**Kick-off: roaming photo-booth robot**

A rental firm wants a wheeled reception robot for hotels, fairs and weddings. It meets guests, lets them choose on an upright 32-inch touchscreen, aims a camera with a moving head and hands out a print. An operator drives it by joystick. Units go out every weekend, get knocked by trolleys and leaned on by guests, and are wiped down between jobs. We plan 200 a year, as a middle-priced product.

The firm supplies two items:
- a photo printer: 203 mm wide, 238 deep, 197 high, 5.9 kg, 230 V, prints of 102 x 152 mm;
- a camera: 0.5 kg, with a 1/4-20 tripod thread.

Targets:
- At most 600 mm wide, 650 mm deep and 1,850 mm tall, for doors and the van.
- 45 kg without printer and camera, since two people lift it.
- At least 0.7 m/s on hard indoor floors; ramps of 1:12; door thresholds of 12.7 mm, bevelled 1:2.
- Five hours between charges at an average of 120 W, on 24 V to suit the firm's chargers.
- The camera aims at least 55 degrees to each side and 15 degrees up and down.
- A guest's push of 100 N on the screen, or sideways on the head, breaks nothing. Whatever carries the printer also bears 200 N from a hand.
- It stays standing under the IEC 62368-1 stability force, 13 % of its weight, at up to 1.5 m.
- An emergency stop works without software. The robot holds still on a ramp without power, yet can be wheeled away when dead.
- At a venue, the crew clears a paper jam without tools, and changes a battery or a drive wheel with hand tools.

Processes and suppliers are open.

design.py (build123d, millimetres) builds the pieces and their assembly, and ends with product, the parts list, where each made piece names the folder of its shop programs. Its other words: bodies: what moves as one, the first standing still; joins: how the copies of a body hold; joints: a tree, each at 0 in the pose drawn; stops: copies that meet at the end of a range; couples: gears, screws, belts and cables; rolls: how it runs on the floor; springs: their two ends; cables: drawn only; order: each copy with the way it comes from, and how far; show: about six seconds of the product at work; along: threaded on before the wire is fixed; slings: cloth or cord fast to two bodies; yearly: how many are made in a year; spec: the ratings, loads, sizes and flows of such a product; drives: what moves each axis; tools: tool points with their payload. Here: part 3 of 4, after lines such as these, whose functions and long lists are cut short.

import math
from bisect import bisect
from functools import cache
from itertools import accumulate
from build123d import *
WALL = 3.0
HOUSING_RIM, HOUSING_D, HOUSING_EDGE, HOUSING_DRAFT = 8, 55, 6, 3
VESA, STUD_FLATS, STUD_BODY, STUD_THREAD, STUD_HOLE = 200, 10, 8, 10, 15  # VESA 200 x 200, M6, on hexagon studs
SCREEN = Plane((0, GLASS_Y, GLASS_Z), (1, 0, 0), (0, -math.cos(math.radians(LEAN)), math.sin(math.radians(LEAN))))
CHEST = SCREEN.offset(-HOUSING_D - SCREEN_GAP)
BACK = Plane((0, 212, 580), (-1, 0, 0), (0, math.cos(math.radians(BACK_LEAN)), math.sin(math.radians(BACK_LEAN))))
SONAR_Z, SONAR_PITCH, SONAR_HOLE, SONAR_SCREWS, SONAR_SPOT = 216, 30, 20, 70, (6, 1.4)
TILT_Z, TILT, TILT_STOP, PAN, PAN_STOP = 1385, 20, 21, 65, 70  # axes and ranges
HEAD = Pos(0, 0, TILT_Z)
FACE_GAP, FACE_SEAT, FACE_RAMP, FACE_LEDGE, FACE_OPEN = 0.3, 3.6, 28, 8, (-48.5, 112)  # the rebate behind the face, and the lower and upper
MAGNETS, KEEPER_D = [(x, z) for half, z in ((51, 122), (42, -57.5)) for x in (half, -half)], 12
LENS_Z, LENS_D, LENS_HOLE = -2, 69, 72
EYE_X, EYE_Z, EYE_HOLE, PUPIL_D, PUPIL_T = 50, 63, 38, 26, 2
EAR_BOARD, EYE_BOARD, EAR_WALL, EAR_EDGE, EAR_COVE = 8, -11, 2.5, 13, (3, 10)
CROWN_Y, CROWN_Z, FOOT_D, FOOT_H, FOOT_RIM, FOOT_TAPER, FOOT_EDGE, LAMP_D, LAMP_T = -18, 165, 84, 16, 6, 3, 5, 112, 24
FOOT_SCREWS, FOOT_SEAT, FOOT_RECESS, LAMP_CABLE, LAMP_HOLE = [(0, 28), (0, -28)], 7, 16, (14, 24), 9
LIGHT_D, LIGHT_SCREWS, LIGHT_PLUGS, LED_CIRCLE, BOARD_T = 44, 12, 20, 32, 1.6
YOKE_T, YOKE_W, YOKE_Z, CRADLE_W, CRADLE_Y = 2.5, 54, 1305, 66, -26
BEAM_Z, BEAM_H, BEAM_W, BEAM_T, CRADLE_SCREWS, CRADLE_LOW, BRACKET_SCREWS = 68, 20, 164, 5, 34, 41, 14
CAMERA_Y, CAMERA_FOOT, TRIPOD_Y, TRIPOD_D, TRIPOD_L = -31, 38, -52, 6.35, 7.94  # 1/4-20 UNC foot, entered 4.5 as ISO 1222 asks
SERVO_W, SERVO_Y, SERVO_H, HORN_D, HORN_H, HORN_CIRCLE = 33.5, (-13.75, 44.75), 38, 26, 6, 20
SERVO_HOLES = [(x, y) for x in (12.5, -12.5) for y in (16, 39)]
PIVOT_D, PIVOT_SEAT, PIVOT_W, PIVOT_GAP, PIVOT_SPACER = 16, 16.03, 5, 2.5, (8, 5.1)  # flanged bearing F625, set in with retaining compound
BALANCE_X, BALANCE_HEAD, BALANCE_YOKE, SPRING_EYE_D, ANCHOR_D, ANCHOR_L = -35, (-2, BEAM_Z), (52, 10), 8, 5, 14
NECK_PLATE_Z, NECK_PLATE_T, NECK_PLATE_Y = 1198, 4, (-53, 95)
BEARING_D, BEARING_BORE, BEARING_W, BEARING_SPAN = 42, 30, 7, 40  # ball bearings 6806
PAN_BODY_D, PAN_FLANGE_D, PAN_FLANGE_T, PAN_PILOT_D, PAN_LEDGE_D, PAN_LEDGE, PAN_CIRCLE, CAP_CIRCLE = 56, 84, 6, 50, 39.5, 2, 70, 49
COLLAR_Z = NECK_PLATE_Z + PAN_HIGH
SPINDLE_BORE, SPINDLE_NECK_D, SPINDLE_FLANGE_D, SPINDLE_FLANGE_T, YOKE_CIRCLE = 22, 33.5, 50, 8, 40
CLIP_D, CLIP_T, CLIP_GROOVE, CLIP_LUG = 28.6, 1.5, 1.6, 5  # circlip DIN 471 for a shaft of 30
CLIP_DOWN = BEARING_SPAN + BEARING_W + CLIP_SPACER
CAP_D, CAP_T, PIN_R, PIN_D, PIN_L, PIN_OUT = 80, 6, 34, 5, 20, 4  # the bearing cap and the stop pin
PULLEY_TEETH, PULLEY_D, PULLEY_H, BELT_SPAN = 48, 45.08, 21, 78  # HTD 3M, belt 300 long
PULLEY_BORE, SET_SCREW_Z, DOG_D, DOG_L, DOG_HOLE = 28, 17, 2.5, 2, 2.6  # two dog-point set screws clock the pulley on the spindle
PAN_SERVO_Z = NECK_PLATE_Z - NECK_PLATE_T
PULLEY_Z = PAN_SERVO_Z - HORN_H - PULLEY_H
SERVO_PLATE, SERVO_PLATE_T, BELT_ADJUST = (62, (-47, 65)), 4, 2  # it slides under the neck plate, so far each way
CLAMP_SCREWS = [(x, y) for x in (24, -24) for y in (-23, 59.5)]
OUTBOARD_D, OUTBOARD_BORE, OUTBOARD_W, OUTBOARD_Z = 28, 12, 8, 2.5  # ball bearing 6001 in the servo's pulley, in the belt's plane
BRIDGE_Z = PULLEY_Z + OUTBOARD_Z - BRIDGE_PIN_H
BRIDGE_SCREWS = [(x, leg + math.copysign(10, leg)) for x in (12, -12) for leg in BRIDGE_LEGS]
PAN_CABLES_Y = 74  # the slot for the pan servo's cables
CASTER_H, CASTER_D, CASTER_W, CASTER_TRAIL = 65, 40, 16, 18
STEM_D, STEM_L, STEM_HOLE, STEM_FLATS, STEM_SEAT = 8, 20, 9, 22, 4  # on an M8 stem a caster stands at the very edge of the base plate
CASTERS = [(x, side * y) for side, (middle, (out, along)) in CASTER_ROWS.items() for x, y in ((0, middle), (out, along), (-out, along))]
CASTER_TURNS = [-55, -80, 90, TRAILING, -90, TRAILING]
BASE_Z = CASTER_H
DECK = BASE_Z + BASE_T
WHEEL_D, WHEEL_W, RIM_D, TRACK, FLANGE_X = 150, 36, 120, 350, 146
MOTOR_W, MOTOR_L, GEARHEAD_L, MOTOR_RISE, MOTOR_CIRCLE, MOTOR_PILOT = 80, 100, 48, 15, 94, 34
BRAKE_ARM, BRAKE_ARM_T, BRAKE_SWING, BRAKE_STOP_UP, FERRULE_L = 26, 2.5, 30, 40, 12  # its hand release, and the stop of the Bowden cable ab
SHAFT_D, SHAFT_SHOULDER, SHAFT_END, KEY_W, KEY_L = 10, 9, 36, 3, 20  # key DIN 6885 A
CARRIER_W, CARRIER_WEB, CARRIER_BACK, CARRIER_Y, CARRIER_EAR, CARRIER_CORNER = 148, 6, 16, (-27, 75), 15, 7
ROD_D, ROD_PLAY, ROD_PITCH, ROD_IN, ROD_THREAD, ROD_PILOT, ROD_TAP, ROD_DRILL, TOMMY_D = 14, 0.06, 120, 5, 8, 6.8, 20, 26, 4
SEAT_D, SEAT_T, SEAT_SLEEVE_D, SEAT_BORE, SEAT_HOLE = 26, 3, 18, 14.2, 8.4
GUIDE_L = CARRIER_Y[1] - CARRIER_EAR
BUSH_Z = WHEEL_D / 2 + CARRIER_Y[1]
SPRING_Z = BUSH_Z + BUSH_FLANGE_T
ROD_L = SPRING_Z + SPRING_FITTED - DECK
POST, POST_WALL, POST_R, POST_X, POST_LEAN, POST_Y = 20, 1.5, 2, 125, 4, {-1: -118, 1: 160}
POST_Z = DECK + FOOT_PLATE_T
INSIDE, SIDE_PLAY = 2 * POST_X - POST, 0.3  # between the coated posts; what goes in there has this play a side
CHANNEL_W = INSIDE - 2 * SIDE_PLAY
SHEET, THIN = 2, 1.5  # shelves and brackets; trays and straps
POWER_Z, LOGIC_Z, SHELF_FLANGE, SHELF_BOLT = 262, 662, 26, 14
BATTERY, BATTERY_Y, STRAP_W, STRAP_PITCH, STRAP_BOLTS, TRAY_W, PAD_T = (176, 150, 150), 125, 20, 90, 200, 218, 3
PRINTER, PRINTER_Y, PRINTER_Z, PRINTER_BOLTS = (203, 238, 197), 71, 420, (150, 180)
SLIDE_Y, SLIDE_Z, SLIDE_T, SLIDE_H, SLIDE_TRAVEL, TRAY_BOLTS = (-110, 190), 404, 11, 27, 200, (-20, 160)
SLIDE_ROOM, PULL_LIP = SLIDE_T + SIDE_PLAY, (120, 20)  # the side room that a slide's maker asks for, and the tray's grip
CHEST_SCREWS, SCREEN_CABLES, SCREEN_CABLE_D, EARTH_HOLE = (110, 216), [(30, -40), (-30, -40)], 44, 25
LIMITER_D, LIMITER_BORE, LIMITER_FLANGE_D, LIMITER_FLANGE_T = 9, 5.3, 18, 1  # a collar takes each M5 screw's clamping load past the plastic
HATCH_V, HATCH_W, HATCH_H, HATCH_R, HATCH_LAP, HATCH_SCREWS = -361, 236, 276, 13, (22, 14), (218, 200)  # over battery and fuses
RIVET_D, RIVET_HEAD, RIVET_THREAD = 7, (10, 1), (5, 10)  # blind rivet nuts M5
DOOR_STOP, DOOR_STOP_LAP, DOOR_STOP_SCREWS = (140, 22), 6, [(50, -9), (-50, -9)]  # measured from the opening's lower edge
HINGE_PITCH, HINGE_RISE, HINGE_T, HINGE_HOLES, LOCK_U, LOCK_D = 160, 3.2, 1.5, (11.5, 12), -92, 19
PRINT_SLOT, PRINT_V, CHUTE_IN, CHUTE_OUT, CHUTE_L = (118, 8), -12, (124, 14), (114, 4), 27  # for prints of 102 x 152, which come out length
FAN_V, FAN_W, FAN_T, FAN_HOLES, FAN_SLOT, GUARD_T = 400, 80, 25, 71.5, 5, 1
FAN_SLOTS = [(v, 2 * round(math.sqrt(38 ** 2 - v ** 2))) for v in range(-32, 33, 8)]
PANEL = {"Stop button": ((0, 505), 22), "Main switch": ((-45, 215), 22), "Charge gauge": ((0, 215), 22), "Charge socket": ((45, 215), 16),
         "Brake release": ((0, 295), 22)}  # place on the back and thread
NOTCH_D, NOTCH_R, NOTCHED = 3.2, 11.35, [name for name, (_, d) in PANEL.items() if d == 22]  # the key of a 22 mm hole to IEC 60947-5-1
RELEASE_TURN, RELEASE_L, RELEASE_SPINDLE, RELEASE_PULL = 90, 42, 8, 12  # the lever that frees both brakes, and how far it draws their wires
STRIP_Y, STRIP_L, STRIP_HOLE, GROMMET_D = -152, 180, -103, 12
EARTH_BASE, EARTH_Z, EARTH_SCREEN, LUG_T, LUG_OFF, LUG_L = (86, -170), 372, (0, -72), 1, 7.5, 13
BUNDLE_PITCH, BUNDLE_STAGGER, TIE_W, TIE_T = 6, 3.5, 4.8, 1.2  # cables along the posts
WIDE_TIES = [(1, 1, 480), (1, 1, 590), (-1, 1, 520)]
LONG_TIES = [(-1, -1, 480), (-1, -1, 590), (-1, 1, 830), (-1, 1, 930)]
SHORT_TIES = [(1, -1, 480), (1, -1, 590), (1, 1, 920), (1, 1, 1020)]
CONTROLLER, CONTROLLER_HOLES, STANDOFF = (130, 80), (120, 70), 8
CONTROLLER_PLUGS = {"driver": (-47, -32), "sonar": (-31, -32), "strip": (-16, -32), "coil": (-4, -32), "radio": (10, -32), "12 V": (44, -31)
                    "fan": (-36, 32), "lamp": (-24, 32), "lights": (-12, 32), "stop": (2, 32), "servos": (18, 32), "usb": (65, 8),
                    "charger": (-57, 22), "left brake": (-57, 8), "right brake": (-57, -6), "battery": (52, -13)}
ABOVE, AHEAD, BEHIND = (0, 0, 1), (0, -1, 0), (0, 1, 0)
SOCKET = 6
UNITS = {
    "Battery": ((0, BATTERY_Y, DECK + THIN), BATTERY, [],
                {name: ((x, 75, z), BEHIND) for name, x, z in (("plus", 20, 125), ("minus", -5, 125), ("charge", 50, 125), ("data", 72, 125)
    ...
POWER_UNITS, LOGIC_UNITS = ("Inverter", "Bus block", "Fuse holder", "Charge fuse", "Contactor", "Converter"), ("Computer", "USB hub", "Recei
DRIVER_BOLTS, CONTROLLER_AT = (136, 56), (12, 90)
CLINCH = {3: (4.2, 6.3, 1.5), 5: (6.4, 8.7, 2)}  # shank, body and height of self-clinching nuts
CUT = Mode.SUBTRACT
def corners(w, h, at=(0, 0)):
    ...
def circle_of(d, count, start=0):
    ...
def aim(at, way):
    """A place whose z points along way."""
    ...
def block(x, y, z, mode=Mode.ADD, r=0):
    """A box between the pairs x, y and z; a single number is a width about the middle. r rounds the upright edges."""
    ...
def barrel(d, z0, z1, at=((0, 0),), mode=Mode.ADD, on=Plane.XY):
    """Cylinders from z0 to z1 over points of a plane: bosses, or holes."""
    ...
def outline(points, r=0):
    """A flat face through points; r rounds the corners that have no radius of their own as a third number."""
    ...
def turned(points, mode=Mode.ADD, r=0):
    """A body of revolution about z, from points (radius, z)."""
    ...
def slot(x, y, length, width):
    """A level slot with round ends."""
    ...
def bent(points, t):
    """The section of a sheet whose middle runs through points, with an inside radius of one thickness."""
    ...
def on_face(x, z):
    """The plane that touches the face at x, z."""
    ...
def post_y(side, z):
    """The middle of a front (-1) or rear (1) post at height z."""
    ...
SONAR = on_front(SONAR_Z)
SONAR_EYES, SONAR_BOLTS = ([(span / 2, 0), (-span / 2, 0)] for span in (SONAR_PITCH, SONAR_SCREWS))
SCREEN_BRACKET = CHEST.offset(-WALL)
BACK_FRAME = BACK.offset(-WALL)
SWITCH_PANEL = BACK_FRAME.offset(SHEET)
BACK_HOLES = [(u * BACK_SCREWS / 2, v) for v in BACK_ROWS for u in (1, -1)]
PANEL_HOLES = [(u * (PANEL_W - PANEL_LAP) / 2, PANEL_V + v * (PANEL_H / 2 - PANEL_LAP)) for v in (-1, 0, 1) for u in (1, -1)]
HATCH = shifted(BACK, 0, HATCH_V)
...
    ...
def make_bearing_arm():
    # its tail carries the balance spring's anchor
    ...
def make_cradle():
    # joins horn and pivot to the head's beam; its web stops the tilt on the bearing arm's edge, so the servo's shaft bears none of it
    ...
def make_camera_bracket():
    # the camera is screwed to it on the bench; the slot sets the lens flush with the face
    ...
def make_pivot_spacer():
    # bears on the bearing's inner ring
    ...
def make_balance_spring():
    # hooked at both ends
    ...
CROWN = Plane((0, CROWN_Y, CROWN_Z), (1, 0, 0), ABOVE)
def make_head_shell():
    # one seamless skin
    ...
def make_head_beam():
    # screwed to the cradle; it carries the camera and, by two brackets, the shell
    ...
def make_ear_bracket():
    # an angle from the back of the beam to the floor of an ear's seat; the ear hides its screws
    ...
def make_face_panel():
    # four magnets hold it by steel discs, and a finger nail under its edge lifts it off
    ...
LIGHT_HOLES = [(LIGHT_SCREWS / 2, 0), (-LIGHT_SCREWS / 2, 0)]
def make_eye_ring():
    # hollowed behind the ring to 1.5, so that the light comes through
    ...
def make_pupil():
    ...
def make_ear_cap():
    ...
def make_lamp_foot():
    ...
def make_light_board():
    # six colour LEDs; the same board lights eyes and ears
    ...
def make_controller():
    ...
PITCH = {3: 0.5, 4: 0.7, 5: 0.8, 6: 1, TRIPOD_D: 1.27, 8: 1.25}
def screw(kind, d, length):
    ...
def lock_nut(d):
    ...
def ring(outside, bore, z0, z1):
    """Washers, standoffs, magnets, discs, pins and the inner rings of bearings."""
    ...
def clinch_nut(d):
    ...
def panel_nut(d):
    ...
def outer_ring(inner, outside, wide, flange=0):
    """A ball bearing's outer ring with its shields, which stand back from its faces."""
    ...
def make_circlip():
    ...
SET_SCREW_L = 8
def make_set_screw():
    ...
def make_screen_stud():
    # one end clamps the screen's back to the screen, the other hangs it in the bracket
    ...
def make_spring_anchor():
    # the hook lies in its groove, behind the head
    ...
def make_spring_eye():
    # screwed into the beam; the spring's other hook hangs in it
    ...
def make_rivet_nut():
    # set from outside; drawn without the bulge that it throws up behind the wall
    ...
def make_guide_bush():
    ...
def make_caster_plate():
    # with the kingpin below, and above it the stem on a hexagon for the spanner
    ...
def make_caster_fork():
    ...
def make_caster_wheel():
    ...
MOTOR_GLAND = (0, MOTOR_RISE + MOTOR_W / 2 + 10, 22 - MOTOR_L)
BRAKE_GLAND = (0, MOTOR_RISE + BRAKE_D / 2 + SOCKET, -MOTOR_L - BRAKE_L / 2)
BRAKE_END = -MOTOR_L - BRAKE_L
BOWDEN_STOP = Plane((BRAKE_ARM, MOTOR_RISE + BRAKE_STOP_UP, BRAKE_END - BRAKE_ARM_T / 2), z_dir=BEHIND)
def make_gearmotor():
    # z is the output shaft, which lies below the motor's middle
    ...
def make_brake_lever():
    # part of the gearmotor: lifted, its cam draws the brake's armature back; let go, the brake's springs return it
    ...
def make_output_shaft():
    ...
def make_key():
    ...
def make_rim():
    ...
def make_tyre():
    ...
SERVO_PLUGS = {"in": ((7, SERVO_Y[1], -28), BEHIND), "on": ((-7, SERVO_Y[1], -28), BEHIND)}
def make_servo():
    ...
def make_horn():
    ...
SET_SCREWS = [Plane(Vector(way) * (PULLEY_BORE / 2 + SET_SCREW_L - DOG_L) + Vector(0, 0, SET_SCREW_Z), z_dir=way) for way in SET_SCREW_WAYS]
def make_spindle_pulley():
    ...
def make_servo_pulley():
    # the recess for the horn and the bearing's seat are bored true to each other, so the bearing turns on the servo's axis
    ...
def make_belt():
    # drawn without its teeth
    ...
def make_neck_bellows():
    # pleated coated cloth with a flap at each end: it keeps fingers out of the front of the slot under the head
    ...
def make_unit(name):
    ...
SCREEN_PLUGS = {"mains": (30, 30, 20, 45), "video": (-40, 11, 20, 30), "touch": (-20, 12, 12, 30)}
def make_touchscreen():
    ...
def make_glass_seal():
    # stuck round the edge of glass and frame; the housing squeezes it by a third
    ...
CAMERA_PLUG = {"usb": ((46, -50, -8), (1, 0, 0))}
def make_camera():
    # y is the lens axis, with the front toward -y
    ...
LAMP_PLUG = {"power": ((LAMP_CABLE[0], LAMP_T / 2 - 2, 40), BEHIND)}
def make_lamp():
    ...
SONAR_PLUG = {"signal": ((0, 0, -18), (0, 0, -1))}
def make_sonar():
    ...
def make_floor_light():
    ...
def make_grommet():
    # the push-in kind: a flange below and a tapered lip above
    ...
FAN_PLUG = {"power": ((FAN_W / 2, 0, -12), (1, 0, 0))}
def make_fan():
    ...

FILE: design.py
def make_fan_guard():
    # on the fan's inner side
    with BuildPart() as part:
        block(FAN_W, FAN_W, (-GUARD_T, 0), r=5)
        extrude([slot(0, v, length, FAN_SLOT + 1) for v, length in FAN_SLOTS], GUARD_T, dir=(0, 0, -1), mode=CUT)
        barrel(4.5, -GUARD_T, 0, corners(FAN_HOLES, FAN_HOLES), CUT)
    return part.part


def make_earth_lug():
    # a toothed ring terminal, bent up
    with BuildPart() as part:
        barrel(8.5, 0, LUG_T)
        block(4, (0, LUG_OFF), (0, LUG_T))
        barrel(5, 0, LUG_L, [(0, LUG_OFF)])
        barrel(4.3, 0, LUG_T, mode=CUT)
    return part.part


def bundle(k):
    """Place k in the bundle along a post: across the post, and away from its middle."""
    return BUNDLE_STAGGER * (-1) ** k, POST / 2 + 4 + BUNDLE_PITCH * k


def cable_tie(last):
    """Drawn tight round a post and its bundle as far as place last; y points from the post to the cables."""
    def loop(more):
        half, far, wide = POST / 2 + more, bundle(last)[1] + 2.5 + more, BUNDLE_STAGGER + 3.5 + more
        return outline([(half, -half), (half, half), (wide, far), (-wide, far), (-half, half), (-half, -half)], POST_R + more)

    with BuildPart() as part:
        extrude(loop(TIE_T), TIE_W / 2, both=True)
        block(7, (-POST / 2 - 5, -POST / 2), 7)
        extrude(loop(0), TIE_W, both=True, mode=CUT)
    return part.part


PANEL_DEEP = 36


@cache
def make_panel_part(name):
    r = PANEL[name][1] / 2
    knob = {"Stop button": [(9, 3), (9, 12), (20, 12), (20, 19, 4), (0, 22)], "Main switch": [(9, 3), (8, 8), (0, 8)], "Charge socket": [(r, 3), (r, 8), (r - 1.5, 8), (r - 1.5, 2), (0, 2)],
            "Charge gauge": [(r, 3), (r, 2), (0, 2)], "Brake release": [(0, 3)]}[name]
    with BuildPart() as part:
        turned([(0, -PANEL_DEEP), (r - 1, -PANEL_DEEP), (r - 1, -14), (r, -14), (r, 0), (r + 3, 0), (r + 3, 3), *knob])
        if name in NOTCHED:
            barrel(NOTCH_D - 0.4, 0.3 - SHEET, 0, [(0, NOTCH_R)])
        if name == "Main switch":
            block(7, 34, (8, 20), r=3)
        if name == "Brake release":
            barrel(RELEASE_SPINDLE + 0.06, -20, 3, mode=CUT)
    return part.part


def make_release_lever():
    # a crank inside pulls both Bowden cables and opens the contact; a detent holds each end
    with BuildPart() as part:
        barrel(RELEASE_SPINDLE, -20, 6)
        barrel(20, 3.1, 16)
        block(10, (-RELEASE_L, 0), (8, 16), r=4)
    return part.part


def make_socket_cap():
    # pushed over the charge socket's mouth
    r = PANEL["Charge socket"][1] / 2
    with BuildPart() as part:
        turned([(r - 0.15, 3), (r + 2, 3), (r + 2, 10, 1), (0, 10), (0, 8), (r - 0.15, 8)])
    return part.part


def hinge_leaf(side, knuckles):
    """y is the hinge's pin."""
    block((0, side * 19), 40, (-HINGE_RISE, HINGE_T - HINGE_RISE), r=0.5)
    block((0, side * 3.3), 40, (-HINGE_RISE, HINGE_T - HINGE_RISE), CUT)
    for span in knuckles:
        block((side * 0.6, side * 4), span, (-HINGE_RISE, HINGE_T - HINGE_RISE))
        barrel(6, *span, on=Plane.XZ)
    barrel(3.4, -HINGE_RISE, 0, [(side * HINGE_HOLES[0], k * HINGE_HOLES[1]) for k in (1, -1)], CUT)


def make_hinge_fixed():
    with BuildPart() as part:
        hinge_leaf(1, [(-20, -8), (8, 20)])
        barrel(3, -10, 10, on=Plane.XZ)
    return part.part


def make_hinge_moving():
    with BuildPart() as part:
        hinge_leaf(-1, [(-7.95, 7.95)])
        barrel(3.06, -10, 10, mode=CUT, on=Plane.XZ)
    return part.part


LOCK_L = 13


def make_lock():
    with BuildPart() as part:
        extrude(double_flat(LOCK_D), LOCK_L, dir=(0, 0, -1))
        turned([(0, 0), (11.5, 0), (11.5, 1.5), (9, 3.5), (0, 3.5)])
        barrel(12.06, -LOCK_L, 3.5, mode=CUT)
        barrel(14.06, 1, 3.5, mode=CUT)
    return part.part


def make_lock_plug():
    with BuildPart() as part:
        barrel(12, -LOCK_L - 0.1, 1)
        barrel(14, 1, 3.5)
        block(7, 7, (-LOCK_L - 2, -LOCK_L))
        block(1.5, 7, (-4, 3.5), CUT)
        barrel(4, -LOCK_L - 2, -LOCK_L + 6, mode=CUT)
    return part.part


def make_lock_cam():
    # cranked, so that its toe reaches 9 behind the shell and passes it by 0.4
    low, toe = -LOCK_L - 1.1, -WALL - 1.4
    with BuildPart() as part:
        extrude(Plane.XZ * bent([(9, low), (-17, low), (-23, toe), (-34, toe)], 2), 8, both=True)
        block(7.05, 7.05, (low - 2, low + 2), CUT)
    return part.part


SLIDE_THREAD = 4  # the length of its tapped collars


def make_slide_outer():
    # x is inward from the post; both rails of a pair are alike
    half = SLIDE_H / 2
    with BuildPart() as part:
        block((0, 7), SLIDE_Y, SLIDE_H)
        block((1.5, 7), (SLIDE_Y[0] + 2, SLIDE_Y[1]), SLIDE_H - 3, CUT)
        for side in (1, -1):
            block((1.5, 7), (SLIDE_Y[0] + 6 + SLIDE_TRAVEL, SLIDE_Y[0] + 10 + SLIDE_TRAVEL), (side * 5, side * 9))
            block((1.5, 3.5), (SLIDE_Y[0] + 2, SLIDE_Y[1]), (side * (half - 2.5), side * (half - 1.5)))
        barrel(7, 0, SLIDE_THREAD, [(p.Y, 0) for p in SLIDE_BOLTS], on=Plane.YZ)
        barrel(4, 0, SLIDE_THREAD, [(p.Y, 0) for p in SLIDE_BOLTS], CUT, Plane.YZ)
    return part.part


def make_slide_inner():
    span, high = (SLIDE_Y[0] + 2, SLIDE_Y[1]), SLIDE_H - 3.1
    with BuildPart() as part:
        block((3.55, SLIDE_ROOM), span, high)
        block((3.55, SLIDE_ROOM - 1.5), (span[0] + 4, span[1]), high - 3, CUT)
        block((3.55, SLIDE_THREAD + 1), span, 9, CUT)
        barrel(7, SLIDE_ROOM - SLIDE_THREAD, SLIDE_ROOM, [(y, 0) for y in TRAY_BOLTS], on=Plane.YZ)
        barrel(4, SLIDE_ROOM - SLIDE_THREAD, SLIDE_ROOM, [(y, 0) for y in TRAY_BOLTS], CUT, Plane.YZ)
    return part.part


# ================================================================ places
DOWN = Rot(180, 0, 0)
SIDES = [Rot(0, 0, 0), Rot(0, 0, 180)]
AXLES = [side * Plane((FLANGE_X, 0, WHEEL_D / 2), BEHIND, (1, 0, 0)).location for side in SIDES]
BRAKE_LEVERS = [axle * Pos(0, MOTOR_RISE, BRAKE_END) for axle in AXLES]
SWIVELS = [Pos(x, y, 0) * Rot(0, 0, turn) for (x, y), turn in zip(CASTERS, CASTER_TURNS)]
CASTER_AXLES = [swivel * Pos(0, -CASTER_TRAIL, CASTER_D / 2) * Rot(0, 90, 0) for swivel in SWIVELS]
STANDING = [Pos(x, y, POST_Z) * Rot(math.copysign(POST_LEAN, y), 0, 0) for x, y in POST_FEET]
SLIDES = [Pos(-INSIDE / 2, 0, SLIDE_Z), Pos(INSIDE / 2, 0, SLIDE_Z) * Rot(0, 180, 0)]
PAN_SERVO = Plane((BELT_SPAN, 0, PAN_SERVO_Z), (-1, 0, 0), (0, 0, -1)).location
SERVO_PLATE_AT, BRIDGE, OUTBOARD = (Pos(BELT_SPAN, 0, z) for z in (PAN_SERVO_Z, BRIDGE_Z, PULLEY_Z + OUTBOARD_Z))
TILT_SERVO = HEAD * Plane((YOKE_W / 2 - YOKE_T, 0, 0), (0, 0, -1), (1, 0, 0)).location
PIVOT = HEAD * Pos(-CRADLE_W / 2, 0, 0) * Rot(0, -90, 0)
PIVOT_IN = -YOKE_T - PIVOT_GAP - PIVOT_W
SPRING_ANCHOR = HEAD * Pos(-YOKE_W / 2, *BALANCE_YOKE) * Rot(0, -90, 0)
BALANCE_WAY = (Vector(0, *BALANCE_HEAD) - Vector(0, *BALANCE_YOKE)).normalized()
BALANCE = HEAD * Plane(Vector(BALANCE_X, *BALANCE_YOKE) + BALANCE_WAY * ANCHOR_D / 2, (1, 0, 0), BALANCE_WAY).location
BEAM = HEAD * CRADLE.offset(-YOKE_T).location
CAMERA = HEAD * Pos(0, 0, LENS_Z)
LAMP_FOOT = HEAD * CROWN.location
LAMP = LAMP_FOOT * Pos(0, 0, FOOT_H)
LIGHT_BOARDS = [HEAD * plane.location * Pos(0, 0, top - BOARD_T) for planes, top in ((EARS, EAR_BOARD), (EYES, EYE_BOARD)) for plane in planes]
HINGES = [DOOR.location * Pos(HINGE_U, k * HINGE_PITCH / 2, HINGE_RISE) for k in (1, -1)]
LOCK = DOOR.location * Pos(LOCK_U, 0, 0)
FAN = SWITCH_PANEL.location * Pos(0, FAN_V, -SHEET)
SONAR_AT = SONAR.location * Pos(0, 0, -WALL)
BOARD = Pos(*CONTROLLER_AT, LOGIC_Z - SHEET + STANDOFF)
PAN_BEARINGS = [Pos(0, 0, NECK_PLATE_Z + PAN_LEDGE + k * BEARING_SPAN) for k in (0, 1)]
EARTH_LUGS = [Pos(*EARTH_BASE, DECK), Plane((INSIDE / 2, EARTH_BOLT.Y, EARTH_Z), (0, 0, -1), (-1, 0, 0)).location, SCREEN.location * Pos(*EARTH_SCREEN, -HOUSING_D) * DOWN * Rot(0, 0, 90)]
TRIPOD_SEATS = [CAMERA * Pos(0, TRIPOD_Y, -CAMERA_FOOT - YOKE_T) * DOWN, LAMP * Pos(0, 0, -YOKE_T) * DOWN]
FRAME_BOLTS = [*SHELF_BOLTS[POWER_Z], *SHELF_BOLTS[LOGIC_Z], *CHEST_BOLTS, *BACK_BOLTS]


def over(points, z, on=Location(), down=False):
    """Places over points of a plane, upright or upside down."""
    on = on.location if isinstance(on, Plane) else on
    return [on * Pos(x, y, z) * (DOWN if down else Location()) for x, y in points]


def across(points, x, out=1):
    """Places at both sides of the frame, right then left, pointing out or in."""
    return [aim((side * x, p.Y, p.Z), (side * out, 0, 0)) for p in points for side in (1, -1)]


def tied(places):
    return [Pos(hand * POST_X, post_y(side, z), z) * Rot(side * POST_LEAN, 0, 0) * Rot(0, 0, 90 + 90 * side) for hand, side, z in places]


def unit(name):
    return Pos(UNITS[name][0]) * make_unit(name)


def copies(places, piece):
    return [place * piece for place in places]


def panel(name):
    return SWITCH_PANEL.location * Pos(*PANEL[name][0], 0)


# the outer faces of the plastic at the M5 screws: on chest and back, then under the ears; and at the rivet nuts: under the hem, then round the hatch
SHELL_SEATS = over(corners(*CHEST_SCREWS), 0, CHEST) + over(BACK_HOLES, 0, BACK)
EAR_SEATS = [seat for ear, points in zip(EARS, EAR_HOLES) for seat in over(points, 0, HEAD * ear.location)]
RIVET_SEATS = [bracket * Pos(0, 0, RIVET_HEAD[1]) * DOWN for bracket in HEM_BRACKETS] + over(corners(*HATCH_SCREWS), 0, HATCH)


if __name__ == "__main__":
    assembly = Compound(children=[
        Pos(0, 0, BASE_Z) * make_base_plate(),  # Base plate-1
        *copies(over(CASTERS, 0), make_caster_plate()),  # Caster plate
        *copies(SWIVELS, make_caster_fork()),  # Caster fork
        *copies(CASTER_AXLES, make_caster_wheel()),  # Caster wheel
        *copies(over(CASTERS, DECK), lock_nut(STEM_D)),  # Caster nut
        Pos(0, STRIP_Y, BASE_Z) * make_floor_light(),  # Floor light-1
        Pos(STRIP_HOLE, STRIP_Y, BASE_Z) * make_grommet(),  # Grommet-1
        *copies(over(RODS, DECK), make_guide_rod()),  # Guide rod
        *copies(over(RODS, BASE_Z, down=True) + over(RODS, DECK + ROD_L + SEAT_T), screw("ISO4762", ROD_THREAD, 20)),  # Rod screw
        *copies(over(RODS, DECK), make_bump_ring()),  # Bump ring
        *copies(over(RODS, BUSH_Z) + over(RODS, BUSH_Z - GUIDE_L, down=True), make_guide_bush()),  # Guide bush
        *copies(over(RODS, SPRING_Z), make_spring()),  # Spring
        *copies(over(RODS, DECK + ROD_L), make_spring_seat()),  # Spring seat
        *copies(AXLES, make_motor_carrier()),  # Motor carrier
        *copies(AXLES, make_gearmotor()),  # Gearmotor
        *copies(AXLES, make_output_shaft()),  # Output shaft
        *copies(BRAKE_LEVERS, make_brake_lever()),  # Brake lever
        *copies([p for axle in AXLES for p in over(MOTOR_HOLES, CARRIER_WEB, axle)], screw("ISO7380", 5, 16)),  # Motor screw
        *copies(AXLES, make_key()),  # Key
        *copies(AXLES, make_rim()),  # Rim
        *copies(AXLES, make_tyre()),  # Tyre
        *copies([axle * Pos(0, 0, SHAFT_END + 1) for axle in AXLES], ring(16, 4.3, 0, 1.5)),  # Wheel washer
        *copies([axle * Pos(0, 0, SHAFT_END + 2.5) for axle in AXLES], screw("ISO4762", 4, 12)),  # Wheel screw
        Pos(0, BATTERY_Y, DECK) * Rot(0, 0, 90) * make_battery_tray(),  # Battery tray-1
        unit("Battery"),  # Battery-1
        *copies(over([(0, BATTERY_Y + k * STRAP_PITCH / 2) for k in (1, -1)], DECK + THIN), make_battery_strap()),  # Battery strap
        *copies(over([(0, BATTERY_Y + k * STRAP_PITCH / 2) for k in (1, -1)], DECK + THIN + STRAP_HIGH - PAD_T), make_strap_pad()),  # Strap pad
        *copies(over(STRAP_HOLES, DECK + 2 * THIN), screw("ISO7380", 5, 8)),  # Strap screw
        unit("Motor driver"),  # Motor driver-1
        *copies(over(DRIVER_HOLES, DECK + 3), screw("ISO7380", 4, 8)),  # Driver screw
        *copies(over(POST_FEET, DECK), make_foot_plate()),  # Foot plate
        STANDING[0] * make_front_right_post(),  # Front right post-1
        STANDING[1] * make_front_left_post(),  # Front left post-1
        STANDING[2] * make_rear_right_post(),  # Rear right post-1
        STANDING[3] * make_rear_left_post(),  # Rear left post-1
        Pos(0, 0, NECK_PLATE_Z) * make_neck_plate(),  # Neck plate-1
        *copies(over(FOOT_HOLES, POST_Z), screw("ISO4762", 5, 10)),  # Foot screw
        Pos(0, 0, POWER_Z) * make_power_shelf(),  # Power shelf-1
        unit("Inverter"),  # Inverter-1
        unit("Bus block"),  # Bus block-1
        unit("Fuse holder"),  # Fuse holder-1
        unit("Charge fuse"),  # Charge fuse-1
        unit("Contactor"),  # Contactor-1
        unit("Converter"),  # Converter-1
        *copies(over(unit_holes(POWER_UNITS), POWER_Z - SHEET, down=True), screw("ISO7380", 4, 10)),  # Power unit screw
        Pos(0, 0, LOGIC_Z) * make_logic_shelf(),  # Logic shelf-1
        unit("Computer"),  # Computer-1
        unit("USB hub"),  # USB hub-1
        unit("Receiver"),  # Receiver-1
        *copies(over(unit_holes(LOGIC_UNITS), LOGIC_Z - SHEET, down=True), screw("ISO7380", 4, 10)),  # Logic unit screw
        *copies(over(corners(*CONTROLLER_HOLES), -STANDOFF, BOARD), ring(CLINCH[3][0], 3, 0, STANDOFF)),  # Standoff
        BOARD * make_controller(),  # Controller-1
        *copies(over(corners(*CONTROLLER_HOLES), BOARD_T, BOARD), screw("ISO7380", 3, 6)),  # Controller screw
        *copies(SLIDES, make_slide_outer()),  # Slide outer
        *copies(SLIDES, make_slide_inner()),  # Slide inner
        Pos(0, PRINTER_Y, PRINTER_Z) * make_printer_tray(),  # Printer tray-1
        *copies(across([Vector(0, y, SLIDE_Z) for y in TRAY_BOLTS], INSIDE / 2 - SLIDE_ROOM - SHEET, -1), screw("ISO7380", 4, 6)),  # Tray screw
        unit("Printer"),  # Printer-1
        *copies(over(unit_holes(["Printer"]), PRINTER_Z - SHEET, down=True), screw("ISO7380", 4, 10)),  # Printer screw
        *copies(across(SLIDE_BOLTS, INSIDE / 2 + POST_WALL), screw("ISO7380", 4, 6)),  # Slide screw
        SCREEN_BRACKET.location * make_screen_bracket(),  # Screen bracket-1
        BACK_FRAME.location * make_back_frame(),  # Back frame-1
        *copies(over(corners(*CHEST_SCREWS), -SHEET, SCREEN_BRACKET, True) + over(BACK_HOLES + PANEL_HOLES, -SHEET, BACK_FRAME, True), clinch_nut(5)),  # Bracket nut
        *copies(across(FRAME_BOLTS, INSIDE / 2 + POST_WALL), screw("ISO7380", 5, 12)),  # Frame bolt
        *copies(across(FRAME_BOLTS, CHANNEL_W / 2 - SHEET, -1), lock_nut(5)),  # Frame nut
        Pos(0, 0, NECK_PLATE_Z) * make_pan_housing(),  # Pan housing-1
        *copies(over(circle_of(PAN_CIRCLE, 4, 45), NECK_PLATE_Z + PAN_FLANGE_T), screw("ISO4762", 4, 10)),  # Pan housing screw
        *copies(PAN_BEARINGS, outer_ring(33.7, BEARING_D, BEARING_W)),  # Pan bearing outer

        *copies(PAN_BEARINGS, ring(33.7, BEARING_BORE, 0, BEARING_W)),  # Pan bearing inner
        PAN_BEARINGS[0] * Pos(0, 0, BEARING_W) * make_bearing_spacer(),  # Bearing spacer-1
        Pos(0, 0, COLLAR_Z) * make_bearing_cap(),  # Bearing cap-1
        *copies(over(circle_of(CAP_CIRCLE, 3, 90), COLLAR_Z + CAP_T), screw("ISO7380", 3, 12)),  # Cap screw
        Pos(0, 0, COLLAR_Z) * make_collar(),  # Collar-1
        Pos(0, 0, COLLAR_Z) * make_pan_spindle(),  # Pan spindle-1
        Pos(0, 0, COLLAR_Z - CLIP_DOWN) * make_clip_spacer(),  # Clip spacer-1
        Pos(0, 0, COLLAR_Z - CLIP_DOWN - CLIP_T) * make_circlip(),  # Circlip-1
        Pos(0, 0, PULLEY_Z) * make_spindle_pulley(),  # Spindle pulley-1
        *copies([Pos(0, 0, PULLEY_Z) * plane.location for plane in SET_SCREWS] + [Pos(0, 0, COLLAR_Z) * COLLAR_SCREW.offset(CAP_D / 2 + SET_SCREW_L - DOG_L).location], make_set_screw()),  # Set screw
        *copies([PAN_SERVO, TILT_SERVO], make_servo()),  # Servo
        *copies([PAN_SERVO, TILT_SERVO], make_horn()),  # Horn
        *copies(over(SERVO_HOLES, SERVO_PLATE_T, PAN_SERVO), screw("ISO7380", 3, 8)),  # Pan servo screw
        *copies(over(SERVO_HOLES, YOKE_T, TILT_SERVO), screw("ISO7380", 3, 6)),  # Tilt servo screw
        Pos(BELT_SPAN, 0, PULLEY_Z) * make_servo_pulley(),  # Servo pulley-1
        *copies(over(circle_of(HORN_CIRCLE, 4, 45), HORN_H + 6, PAN_SERVO), screw("ISO4762", 3, 10)),  # Pulley screw
        SERVO_PLATE_AT * make_servo_plate(),  # Servo plate-1
        *copies(over(CLAMP_SCREWS, NECK_PLATE_T, SERVO_PLATE_AT), screw("ISO4762", 4, 8)),  # Clamp screw
        OUTBOARD * outer_ring(17.1, OUTBOARD_D, OUTBOARD_W),  # Pulley bearing outer-1
        OUTBOARD * ring(17.1, OUTBOARD_BORE, 0, OUTBOARD_W),  # Pulley bearing inner-1
        BRIDGE * make_pulley_bridge(),  # Pulley bridge-1
        BRIDGE * make_bridge_pin(),  # Bridge pin-1
        BRIDGE * Pos(0, 0, -YOKE_T) * DOWN * screw("ISO7380", 5, 12),  # Pin screw-1
        *copies(over(BRIDGE_SCREWS, -SERVO_PLATE_T - YOKE_T, SERVO_PLATE_AT, True), screw("ISO7380", 4, 6)),  # Bridge screw
        Pos(0, 0, PULLEY_Z + 2) * make_belt(),  # Belt-1
        Pos(0, 0, YOKE_Z) * make_neck_sleeve(),  # Neck sleeve-1
        Pos(0, PIN_R, YOKE_Z - SLEEVE_L - PIN_OUT) * ring(PIN_D, 0, 0, PIN_L),  # Stop pin-1
        Pos(0, 0, YOKE_Z) * make_servo_arm(),  # Servo arm-1
        Pos(0, 0, YOKE_Z) * make_bearing_arm(),  # Bearing arm-1
        *copies(over(circle_of(YOKE_CIRCLE, 4, 45), YOKE_Z + 2 * YOKE_T), screw("ISO7380", 4, 16)),  # Yoke screw
        PIVOT * Pos(0, 0, PIVOT_IN) * outer_ring(8.2, PIVOT_D, PIVOT_W, 1),  # Tilt bearing outer-1
        PIVOT * Pos(0, 0, PIVOT_IN) * ring(8.2, 5, 0, PIVOT_W),  # Tilt bearing inner-1
        PIVOT * Pos(0, 0, PIVOT_IN + PIVOT_W) * make_pivot_spacer(),  # Pivot spacer-1
        PIVOT * screw("ISO7380", 5, 18),  # Pivot screw-1
        PIVOT * Pos(0, 0, PIVOT_IN) * DOWN * lock_nut(5),  # Pivot nut-1
        HEAD * CRADLE.location * make_cradle(),  # Cradle-1
        *copies(over(circle_of(HORN_CIRCLE, 4, 45), HORN_H + YOKE_T, TILT_SERVO), screw("ISO7380", 3, 6)),  # Horn screw
        HEAD * make_head_shell(),  # Head shell-1
        BEAM * make_head_beam(),  # Head beam-1
        *copies([HEAD * Pos(0, 0, BEAM_Z) * Rot(0, turn, 0) for turn in (0, 180)], make_ear_bracket()),  # Ear bracket
        *copies([seat * Pos(0, 0, -WALL - YOKE_T) * DOWN for seat in EAR_SEATS] + over(BEAM_BOLTS, -BEAM_T - YOKE_T, BEAM, True), clinch_nut(5)),  # Ear nut
        *copies(over(BEAM_BOLTS, 0, BEAM), screw("ISO7380", 5, 12)),  # Beam screw
        BEAM * Pos(BALANCE_X, BEAM_Z, -BEAM_T) * DOWN * make_spring_eye(),  # Spring eye-1
        *copies(over(BEAM_SCREWS[CRADLE_SCREWS], 0, HEAD * CRADLE.location), screw("ISO7380", 3, 8)),  # Cradle screw
        SPRING_ANCHOR * make_spring_anchor(),  # Spring anchor-1
        SPRING_ANCHOR * Pos(0, 0, -YOKE_T) * DOWN * lock_nut(4),  # Anchor nut-1
        BALANCE * make_balance_spring(),  # Balance spring-1
        HEAD * make_neck_bellows(),  # Neck bellows-1
        HEAD * CRADLE.location * make_camera_bracket(),  # Camera bracket-1
        *copies(over(BEAM_SCREWS[BRACKET_SCREWS], YOKE_T, HEAD * CRADLE.location), screw("ISO7380", 3, 10)),  # Camera bracket screw
        CAMERA * make_camera(),  # Camera-1
        *copies(TRIPOD_SEATS, ring(14, 6.6, 0, 1)),  # Tripod washer
        *copies([seat * Pos(0, 0, 1) for seat in TRIPOD_SEATS], screw("UNC", TRIPOD_D, TRIPOD_L)),  # Tripod screw
        LAMP_FOOT * make_lamp_foot(),  # Lamp foot-1
        LAMP * make_lamp(),  # Fill light-1
        *copies(over(FOOT_SCREWS, FOOT_SEAT, LAMP_FOOT), screw("ISO7380", 3, 16)),  # Lamp foot screw
        *copies(over(FOOT_SCREWS, -WALL, LAMP_FOOT, True), ring(7, 3.2, 0, 0.5)),  # Lamp foot washer
        *copies(over(FOOT_SCREWS, -WALL - 0.5, LAMP_FOOT, True), lock_nut(3)),  # Lamp foot nut
        *copies([HEAD * ear.location for ear in EARS], make_ear_cap()),  # Ear cap
        HEAD * make_face_panel(),  # Face panel-1
        *copies([HEAD * eye.location for eye in EYES], make_eye_ring()),  # Eye ring
        *copies([HEAD * eye.location * Pos(0, 0, -0.3 - PUPIL_T) for eye in EYES], make_pupil()),  # Pupil
        *copies(LIGHT_BOARDS, make_light_board()),  # Light board
        *copies([p for board in LIGHT_BOARDS for p in over(LIGHT_HOLES, 0, board, True)], screw("TAPPING", 2.2, 6.5)),  # Light board screw
        *copies([HEAD * on_face(*at).offset(-FACE_SEAT - 3).location for at in MAGNETS], ring(8, 0, 0, 3)),  # Magnet
        *copies([HEAD * on_face(*at).offset(-FACE_SEAT).location for at in MAGNETS], ring(KEEPER_D, 0, 0, 0.5)),  # Magnet disc
        make_body_shell(),  # Body shell-1
        *copies(RIVET_SEATS, make_rivet_nut()),  # Rivet nut
        *copies(HEM_BRACKETS, make_hem_bracket()),  # Hem bracket
        *copies(over(HEM_HOLES, BASE_Z - SHEET, down=True), screw("ISO7380", 5, 8)),  # Hem bracket screw
        *copies([bracket * Pos(0, 0, -SHEET) * DOWN for bracket in HEM_BRACKETS], screw("ISO7380", 5, 16)),  # Hem screw
        HATCH.offset(RIVET_HEAD[1]).location * make_battery_hatch(),  # Battery hatch-1
        *copies(over(corners(*HATCH_SCREWS), RIVET_HEAD[1] + SHEET, HATCH), screw("ISO7380", 5, 16)),  # Hatch screw
        *copies(SHELL_SEATS + EAR_SEATS, make_shell_collar()),  # Shell collar
        *copies([seat * Pos(0, 0, LIMITER_FLANGE_T) for seat in SHELL_SEATS + EAR_SEATS], screw("ISO7380", 5, 10)),  # Shell screw
        SONAR_AT * make_sonar(),  # Range sensor-1
        *copies(over(SONAR_BOLTS, -SONAR_SPOT[1], SONAR), screw("ISO7380", 3, 10)),  # Sensor screw
        SCREEN.location * make_touchscreen(),  # Touchscreen-1
        SCREEN.location * make_glass_seal(),  # Glass seal-1
        SCREEN.location * make_screen_housing(),  # Screen housing-1
        SCREEN.location * make_screen_back(),  # Screen back-1
        *copies([SCREEN.location * plane.location * Pos(0, 0, -WALL - THIN) * DOWN for plane in HOUSING_SCREWS], clinch_nut(3)),  # Housing nut
        *copies([SCREEN.location * plane.location for plane in HOUSING_SCREWS], ring(7, 3.2, 0, 0.5)),  # Housing washer
        *copies([SCREEN.location * plane.location * Pos(0, 0, 0.5) for plane in HOUSING_SCREWS], screw("ISO7380", 3, 8)),  # Housing screw
        *copies(over(corners(VESA, VESA), -HOUSING_D, SCREEN, True), make_screen_stud()),  # Screen stud
        *copies(over(corners(VESA, VESA), -SHEET, SCREEN_BRACKET, True), lock_nut(6)),  # Screen nut
        SWITCH_PANEL.location * make_switch_panel(),  # Switch panel-1
        *copies(over(PANEL_HOLES, 0, SWITCH_PANEL), screw("ISO7380", 5, 8)),  # Panel screw
        FAN * make_fan(),  # Fan-1
        *copies(over(corners(FAN_HOLES, FAN_HOLES), SHEET, FAN), screw("ISO7380", 4, 35)),  # Fan screw
        FAN * Pos(0, 0, -FAN_T) * make_fan_guard(),  # Fan guard-1
        *copies(over(corners(FAN_HOLES, FAN_HOLES), -FAN_T - GUARD_T, FAN, True), lock_nut(4)),  # Fan nut
        panel("Stop button") * make_panel_part("Stop button"),  # Stop button-1
        panel("Main switch") * make_panel_part("Main switch"),  # Main switch-1
        panel("Charge socket") * make_panel_part("Charge socket"),  # Charge socket-1
        panel("Charge gauge") * make_panel_part("Charge gauge"),  # Charge gauge-1
        panel("Brake release") * make_panel_part("Brake release"),  # Brake release-1
        panel("Brake release") * make_release_lever(),  # Release lever-1
        *copies([panel(name) * Pos(0, 0, -SHEET) * DOWN for name in NOTCHED], panel_nut(22)),  # Switch nut
        panel("Charge socket") * Pos(0, 0, -SHEET) * DOWN * panel_nut(16),  # Socket nut-1
        panel("Charge socket") * make_socket_cap(),  # Socket cap-1
        DOOR.location * make_door(),  # Door-1
        SILL.offset(-2 * WALL).location * make_door_stop(),  # Door stop-1
        *copies(over(DOOR_STOP_SCREWS, 0, SILL), screw("ISO7380", 3, 12)),  # Door stop screw
        *copies(over(DOOR_STOP_SCREWS, -2 * WALL, SILL, True), lock_nut(3)),  # Door stop nut
        *copies(HINGES, make_hinge_fixed()),  # Hinge fixed
        *copies(HINGES, make_hinge_moving()),  # Hinge moving
        *copies(over(HINGE_SCREWS[1] + HINGE_SCREWS[-1], HINGE_T, DOOR), screw("ISO7380", 3, 10)),  # Hinge screw
        *copies(over(HINGE_SCREWS[1] + HINGE_SCREWS[-1], -WALL, DOOR, True), lock_nut(3)),  # Hinge nut
        DOOR.location * Pos(0, PRINT_V, -WALL) * make_print_chute(),  # Print chute-1
        LOCK * make_lock(),  # Lock-1
        LOCK * make_lock_plug(),  # Lock plug-1
        LOCK * Pos(0, 0, -WALL) * DOWN * panel_nut(LOCK_D),  # Lock nut-1
        LOCK * make_lock_cam(),  # Lock cam-1
        LOCK * Pos(0, 0, -LOCK_L - 2.1) * DOWN * ring(12, 4.3, 0, 1),  # Lock washer-1
        LOCK * Pos(0, 0, -LOCK_L - 3.1) * DOWN * screw("ISO7380", 4, 8),  # Lock screw-1
        *copies(EARTH_LUGS, make_earth_lug()),  # Earth lug
        EARTH_LUGS[0] * Pos(0, 0, LUG_T) * screw("ISO7380", 4, 6),  # Earth screw-1
        EARTH_LUGS[1] * Pos(0, 0, -POST_WALL) * DOWN * screw("ISO7380", 4, 10),  # Earth bolt-1
        EARTH_LUGS[2] * Pos(0, 0, -THIN) * ring(4, 0, 0, 10),  # Earth stud-1
        *copies([lug * Pos(0, 0, LUG_T) for lug in EARTH_LUGS[1:]], lock_nut(4)),  # Earth nut
        *copies(tied(WIDE_TIES), cable_tie(5)),  # Wide cable tie
        *copies(tied(LONG_TIES), cable_tie(3)),  # Long cable tie
        *copies(tied(SHORT_TIES), cable_tie(1)),  # Short cable tie
    ])


# ================================================================ wiring
# 24 V: battery (25.6 V, 30 Ah, own protection board) - 40 A fuse - main switch - bus block, in 6 mm2. The bus block fuses each branch: inverter (500 W, 23 A, fuse 30 A),
#   converter (12 V, 15 A, fuse 10 A), and through the contactor the motor driver (2 x 3.8 A rated, 2 x 8 A peak, fuse 20 A).
# Charging: two poles of the socket go through a 7.5 A fuse beside the battery to its charge port. The charger's plug bridges the other two, which the controller reads:
#   while it is in, the contactor stays open and the brakes stay on.
# Charge left: the battery's protection board counts what goes in and out. One lead takes that to the gauge on the switch panel, which also reads with the main switch off,
#   and one (isolated serial) to the controller: the screen shows it and warns at 20 %, and at 10 % the robot finishes its print, parks and shuts the computer down.
# Wheels: each gearmotor has one cable from the driver with its three phases and its Hall sensors, and one from the controller to its brake. The driver ramps at 1 m/s2.
# Stop: the contactor's coil, both brakes' coils and the servo bus are fed through the stop button's closed contact. So the button, the main switch or a flat battery
#   cuts all four drives and lets the brakes' springs close, without software. The contactor's mirror contact comes back in the coil's lead, and the controller
#   does not drive unless it has seen that contact close at rest. The leads of stop button, contactor, brakes and charger each have a plug of their own kind.
# Wheeling by hand: a quarter turn of the release lever on the switch panel frees both brakes through two Bowden cables, with no current. Its contact lies in series
#   with the stop button, so the robot cannot drive until the lever is turned back.
# 12 V: converter - computer (3 A), hub (1.5 A) and controller (7.5 A fuse). The controller feeds the servo bus (2 x 1.8 A at most, with the servos' encoders
#   on its data wire), and switches fill light (0.8 A), fan (0.2 A), floor light (0.3 A), the brakes (2 x 0.33 A) and the contactor's coil (0.15 A).
# 5 V, 2 A, made on the controller: its processor, the joystick's receiver, the range sensor, and the four light boards in a chain (1.44 A at full white).
# 230 V: inverter - printer and touchscreen, by plugged three-core cords. Base plate, frame and the screen's back each have an earth wire to the inverter.
# Data: computer - touchscreen (HDMI), and through the hub to touch panel, printer, controller and camera. The hub makes its own 5 V, and gives the camera up to 3 A.
#   On the controller's RP2040, computer, wheel driver, servo bus, receiver, battery, range sensor and lights each have a hardware port of their own.
def xyz(v):
    return [round(c, 3) for c in v]


def lead(d, colour, *marks, bend=4.5):
    """A cable that runs straight from mark to mark, with bends of so many diameters' radius. A mark is a point on the base, or (body, point)."""
    bodies, points = zip(*[(m[0], Vector(m[1])) if isinstance(m, tuple) and isinstance(m[0], str) else ("base", Vector(m)) for m in marks])
    ways, runs = [(b - a).normalized() for a, b in zip(points, points[1:])], [(b - a).length for a, b in zip(points, points[1:])]
    through = [(bodies[0], points[0], ways[0])]
    for k in range(1, len(points) - 1):
        room = min(runs[k - 1] * (0.95 if k == 1 else 0.48), runs[k] * (0.95 if k == len(runs) - 1 else 0.48))
        back = min(max(bend * d * math.tan(math.radians(ways[k - 1].get_angle(ways[k])) / 2), 2 * d), room)
        through += [(bodies[k], points[k] - ways[k - 1] * back, ways[k - 1]), (bodies[k], points[k] + ways[k] * back, ways[k])]
    return {"d": d, "finish": colour + " rubber", "through": [[body, xyz(p), xyz(way)] for body, p, way in [*through, (bodies[-1], points[-1], ways[-1])]]}


def plug(place, socket, out, stands=SOCKET):
    """The mouth of a socket, and a point straight out from it."""
    at, way = socket
    return [(place * Pos(Vector(at) + Vector(way) * k)).position for k in (stands, stands + out)]


def port(name, socket, out):
    return plug(Pos(UNITS[name][0]), UNITS[name][3][socket], out)


def rise(name, socket, z):
    """From a socket on top of a unit or of the controller, up to height z."""
    mouth = (BOARD * Pos(*CONTROLLER_PLUGS[socket], BOARD_T)).position if name == "Controller" else port(name, socket, 0)[0]
    return [mouth, Vector(mouth.X, mouth.Y, z)]


def riser(hand, side, k, *heights):
    """Place k in the bundle that is tied along a post: hand is its side in x, side is front or rear."""
    aside, away = bundle(k)
    return [Vector(hand * (POST_X + aside), post_y(side, z) - side * away, z) for z in heights]


def terminal(name, u, out, v=0):
    return plug(panel(name), ((u, v, -PANEL_DEEP), (0, 0, -1)), out, 0)


def lug(k, out):
    return plug(EARTH_LUGS[k], ((0, LUG_OFF, LUG_L), ABOVE), out, 0)


def screen_plug(name, out):
    x, *_, long = SCREEN_PLUGS[name]
    return plug(SCREEN.location, ((x, SCREEN_CABLES[0][1], THIN - HOUSING_D), (0, 0, -1)), out, long)


def on(body, marks):
    return [(body, m) for m in marks]


def in_head(*points):
    return on("head", [Vector(p) + HEAD.position for p in points])


def light(k, end, out):
    return on("head", plug(LIGHT_BOARDS[k], ((0, end * LIGHT_PLUGS / 2, 0), (0, 0, -1)), out, 0))


def neck(x, y, z):
    """Up the hollow spindle from height z, and out of the yoke at the back."""
    return [(x, y, z), ("neck", (x, y, YOKE_Z + 28 - y)), ("neck", (3 * x, 59 - y, YOKE_Z + 54 - y))]


def motor_lead(k, side):
    return lead(7, "black", *rise("Motor driver", side, 185), *on(f"{side} carrier", plug(AXLES[k], (MOTOR_GLAND, BEHIND), 45, 0)[::-1]))


def brake_lead(k, side, place, z, *way):
    """From the controller at height z, down the rear left post, and under the power shelf."""
    return lead(3, "yellow", *rise("Controller", f"{side} brake", z), *riser(-1, 1, place, z, 222), *way, *on(f"{side} carrier", plug(AXLES[k], (BRAKE_GLAND, BEHIND), 45, 0)[::-1]))


def bowden(k, side, place, z):
    """From the release lever, down the rear left post, and under the power shelf at height z to a brake: the casing, and the wire in it."""
    stop = AXLES[k] * BOWDEN_STOP.location
    down, (ferrule, above) = riser(-1, 1, place, 770, 450), plug(stop, ((0, 0, 0), ABOVE), z - stop.position.Z - FERRULE_L, FERRULE_L)
    crank, start, ahead = ((panel("Brake release") * Pos(u, RELEASE_PULL / 2, 4 + 6 * k - PANEL_DEEP)).position for u in (RELEASE_PULL / 2, 8, 50 + 16 * k))
    casing = lead(5, "grey", start, ahead, *down, *[(down[0].X, above.Y, high) for high in (330, z)], *on(f"{side} carrier", (above, ferrule)), bend=6)
    way, lever = casing["through"], (stop * Pos(0, 0, 3 - BRAKE_STOP_UP)).position
    return [casing, {"d": 1.5, "finish": "steel", "through": [["release", xyz(crank), way[0][2]], *way, [f"{side} brake", xyz(lever), way[-1][2]]]}]


CABLES = [
    lead(5, "red", *port("Battery", "plus", 24), (20, 230, 322), *rise("Fuse holder", "in", 322)[::-1]),
    lead(5, "black", *port("Battery", "minus", 24), (-5, 230, 350), *rise("Bus block", "minus 0", 350)[::-1]),
    lead(5, "red", *rise("Fuse holder", "out", 322), *riser(1, 1, 0, 322, 770), (90, 96, 778), *terminal("Main switch", -5, 30)[::-1]),
    lead(5, "red", *terminal("Main switch", 5, 44), *riser(1, 1, 1, 790, 352), *rise("Bus block", "plus 3", 352)[::-1]),
    lead(4, "black", *terminal("Charge socket", -3, 55), *riser(1, 1, 2, 810, 384), (84, 112, 380), *rise("Charge fuse", "out", 372)[::-1]),
    lead(4, "black", *rise("Charge fuse", "in", 312), (50, 228, 312), *port("Battery", "charge", 22)[::-1]),
    lead(3, "blue", *port("Battery", "data", 20), (72, 226, 300), (96, 180, 340), (96, 106, 340), *riser(1, 1, 4, 352, 700), *rise("Controller", "battery", 700)[::-1]),
    lead(3, "blue", *port("Battery", "gauge", 28), (72, 234, 290), (104, 180, 310), (104, 98, 310), *riser(1, 1, 5, 322, 750), (70, 66, 790), *terminal("Charge gauge", 0, 72)[::-1]),
    lead(3, "blue", *terminal("Charge socket", 3, 30), *rise("Controller", "charger", 770)[::-1]),
    lead(5, "red", *rise("Bus block", "plus 2", 350), *rise("Inverter", "plus", 350)[::-1]),
    lead(5, "black", *rise("Bus block", "minus 3", 362), *rise("Inverter", "minus", 362)[::-1]),
    lead(4, "red", *rise("Bus block", "plus 0", 338), *rise("Contactor", "in", 338)[::-1]),
    lead(4, "red", *rise("Contactor", "out", 346), *rise("Motor driver", "plus", 346)[::-1]),
    lead(4, "black", *rise("Bus block", "minus 2", 372), *rise("Motor driver", "minus", 372)[::-1]),
    lead(3, "red", *rise("Bus block", "plus 1", 328), (20, 72, 328), *rise("Converter", "plus", 328)[::-1]),
    lead(3, "black", *rise("Bus block", "minus 1", 320), *rise("Converter", "minus", 320)[::-1]),
    motor_lead(0, "right"),
    motor_lead(1, "left"),
    brake_lead(0, "right", 3, 708, (-103, 92, 206), (-103, 36, 206), (10, 30, 200)),
    brake_lead(1, "left", 2, 716, (-108, 100, 196), (-108, 24, 196)),
    *bowden(0, "right", 5, 216),
    *bowden(1, "left", 4, 206),
    lead(3, "black", *rise("Converter", "hub", 338), *riser(-1, 1, 0, 338, 680), (-107, 103, 682), (-107, 40, 668), (44, 40, 668), *port("USB hub", "power", 19)[::-1]),
    lead(5, "black", *rise("Converter", "board", 362), *riser(1, 1, 3, 362, 724), *rise("Controller", "12 V", 724)[::-1]),
    lead(4, "black", *rise("Converter", "computer", 350), *riser(-1, 1, 1, 350, 690), (-100, 52, 692), (-10, 50, 696), *port("Computer", "power", 19)[::-1]),
    lead(6, "black", *rise("Inverter", "printer", 360), (60, -175, 360), (-40, -175, 410), *on("tray", port("Printer", "mains", 90)[::-1])),
    lead(6, "black", *rise("Inverter", "screen", 352), (130, -53, 352), *riser(1, -1, 0, 384, 722), (96, -52, 736), (40, -76, 752), *screen_plug("mains", 28)[::-1]),
    lead(3, "green", *rise("Inverter", "earth 0", 345), *lug(0, 345 - DECK - LUG_L)[::-1]),
    lead(3, "green", *rise("Inverter", "earth 1", EARTH_Z), *lug(1, 0)[:1]),
    lead(3, "green", *rise("Inverter", "earth 2", 338), *riser(1, -1, 1, 338, 690), (96, -50, 700), (60, -104, 706), (0, -104, 712), *lug(2, 36)[::-1]),
    lead(5, "black", *port("Computer", "video", 19), (-80, 46, 744), (-50, -84, 756), *screen_plug("video", 32)[::-1]),
    lead(4, "grey", *rise("USB hub", "touch", 722), (-20, -100, 735), *screen_plug("touch", 20)[::-1]),
    lead(4, "grey", *port("Computer", "hub", 16), (-40, 43, 744), *rise("USB hub", "host", 744)[::-1]),

    lead(4, "grey", *rise("USB hub", "printer", 710), (72, -122, 710), (72, -122, 600), (-60, -165, 560), *on("tray", port("Printer", "usb", 80)[::-1])),
    lead(4, "grey", *rise("USB hub", "board", 706), (103, 70, 706), *plug(BOARD, ((*CONTROLLER_PLUGS["usb"], 7), (1, 0, 0)), 24, 2)[::-1]),
    lead(3, "blue", *rise("Controller", "driver", 712), (-100, -58, 712), *riser(-1, -1, 1, 708, 215), (-70, -105, 200), *rise("Motor driver", "signal", 170)[::-1]),
    lead(3, "blue", *rise("Controller", "sonar", 718), *riser(-1, -1, 0, 718, 226), (-80, -92, 216), *plug(SONAR_AT, SONAR_PLUG["signal"], 50)[::-1]),
    lead(4, "blue", *rise("Controller", "strip", 726), (-100, -42, 726), *riser(-1, -1, 2, 724, 204), (-100, -90, 180), (STRIP_HOLE, STRIP_Y, 130), (STRIP_HOLE, STRIP_Y, BASE_Z - 18), (12 - STRIP_L / 2, STRIP_Y, BASE_Z - 18), (12 - STRIP_L / 2, STRIP_Y, BASE_Z - 4)),
    lead(4, "yellow", *rise("Controller", "coil", 736), (-104, -8, 738), *riser(-1, -1, 3, 730, 338), *rise("Contactor", "coil", 338)[::-1]),
    lead(3, "blue", *rise("Controller", "radio", 698), *rise("Receiver", "signal", 698)[::-1]),
    lead(5, "yellow", *rise("Controller", "stop", 850), (90, 88, 856), *riser(1, 1, 0, 862, 1056), (90, 72, 1066), *terminal("Stop button", -4, 32)[::-1]),
    lead(5, "yellow", *terminal("Stop button", 4, 26), *terminal("Brake release", 0, 26, 6)[::-1]),
    lead(3, "black", *rise("Controller", "fan", 744), *riser(-1, 1, 0, 744, 960), (-96, 80, 968), *plug(FAN, FAN_PLUG["power"], 24)[::-1]),
    lead(4, "black", *rise("Controller", "servos", 740), (20, 60, 752), (-90, 62, 780), *riser(-1, 1, 1, 800, 1030), (71, PAN_CABLES_Y, 1110), *plug(PAN_SERVO, SERVO_PLUGS["in"], PAN_CABLES_Y - SERVO_Y[1] - SOCKET)[::-1]),
    lead(4, "black", *plug(PAN_SERVO, SERVO_PLUGS["on"], PAN_CABLES_Y - SERVO_Y[1] - SOCKET), (85, PAN_CABLES_Y, 1140), *neck(4, 4, 1130)[:2], ("neck", (-3, 64, TILT_Z - 34)), *on("neck", plug(TILT_SERVO, SERVO_PLUGS["in"], 15)[::-1])),
    lead(4, "grey", *rise("USB hub", "camera", 750), *riser(1, 1, 1, 850, 1100), *neck(4, -4, 1115), *in_head((48, 58, 12), (72, 10, 0)), *on("head", plug(CAMERA, CAMERA_PLUG["usb"], 20)[::-1])),
    lead(4, "white", *rise("Controller", "lamp", 752), (-52, 122, 752), *riser(-1, 1, 2, 752, 1120), *neck(-4, 4, 1135), *in_head((-12, 66, 28), (14, 40, 100), (LAMP_CABLE[0], CROWN_Y + LAMP_CABLE[1], 135), (LAMP_CABLE[0], CROWN_Y + LAMP_CABLE[1], 196), (LAMP_CABLE[0], 16, 206)),
         *on("head", plug(LAMP, LAMP_PLUG["power"], 18)[::-1])),
    lead(4, "green", *rise("Controller", "lights", 760), *riser(-1, 1, 3, 760, 1105), *neck(-4, -4, 1120), *in_head((-54, 62, 4), (-62, 16, 36)), *light(1, -1, 34)[::-1]),
    # the leads from ears to eyes hang in a loop, so that the face can be lifted off and unplugged
    lead(4, "green", *light(1, 1, 34), *in_head((-68, -40, 50), (-62, -44, 112), (-30, -52, 122), (-34, -66, 92)), *light(3, -1, 16)[::-1]),
    lead(4, "green", *light(3, 1, 14), *light(2, -1, 14)[::-1]),
    lead(4, "green", *light(2, 1, 16), *in_head((34, -66, 92), (30, -52, 122), (62, -44, 112), (68, -40, 50)), *light(0, -1, 34)[::-1]),
]


# ================================================================ the product
def named(name, first, last=None):
    """Copies 1 to first of a piece, or first to last."""
    return [f"{name}-{k}" for k in (range(1, first + 1) if last is None else range(first, last + 1))]


def made(name, material, finish, **more):
    return name, {"folder": name.lower().replace(" ", "_"), "material": material, "finish": finish, **more}


def bought(what, finish, material, grams, threads=()):
    return {"bought": what, "finish": finish, "material": material, "grams": grams, **({"threads": list(threads)} if threads else {})}


def thread(d, start, way, length, male=False, pitch=None):
    return {"male": male, "d": d, "pitch": pitch or PITCH[d], "from": xyz(Vector(start)), "to": xyz(Vector(start) + Vector(way) * length)}


def taps(d, points, z, length):
    return [thread(d, (x, y, z), ABOVE, length) for x, y in points]


def boxed(name, what, finish, material, grams):
    return name, bought(what, finish, material, grams, taps(4, UNITS[name][2], 0, 9))


def put(names, way=ABOVE, travel=30):
    return {"put": [names] if isinstance(names, str) else names, "from": xyz(way), "travel": travel}


def steer(names, *moves):
    """A way in of several moves, listed from the place outward."""
    return {"put": names, "path": [xyz(Vector(move)) for move in moves]}


def group(name, steps, way, travel):
    return [{"group": name, "steps": steps}, put("@" + name, way, travel)]


def first(*names):
    return {"put": list(names)}


def out_of(place, way=ABOVE):
    """A direction of a place, in the product's frame."""
    return (place * Pos(way)).position - place.position


STEEL, ALU_SHEET, ALU_BAR = "mild steel S235", "aluminium 5052-H32", "aluminium 6061-T6"
WHITE, GLOSS, BLACK, POWDER = "#f6f6f4 plastic", "#f6f6f4 paint", "black plastic", "black paint"
GEARMOTOR = "brushless geared motor 24 V 60 W, 80 mm flange, 30:1, with Hall sensors and spring-applied brake 12 V 4 W 0.1 N m with hand release"
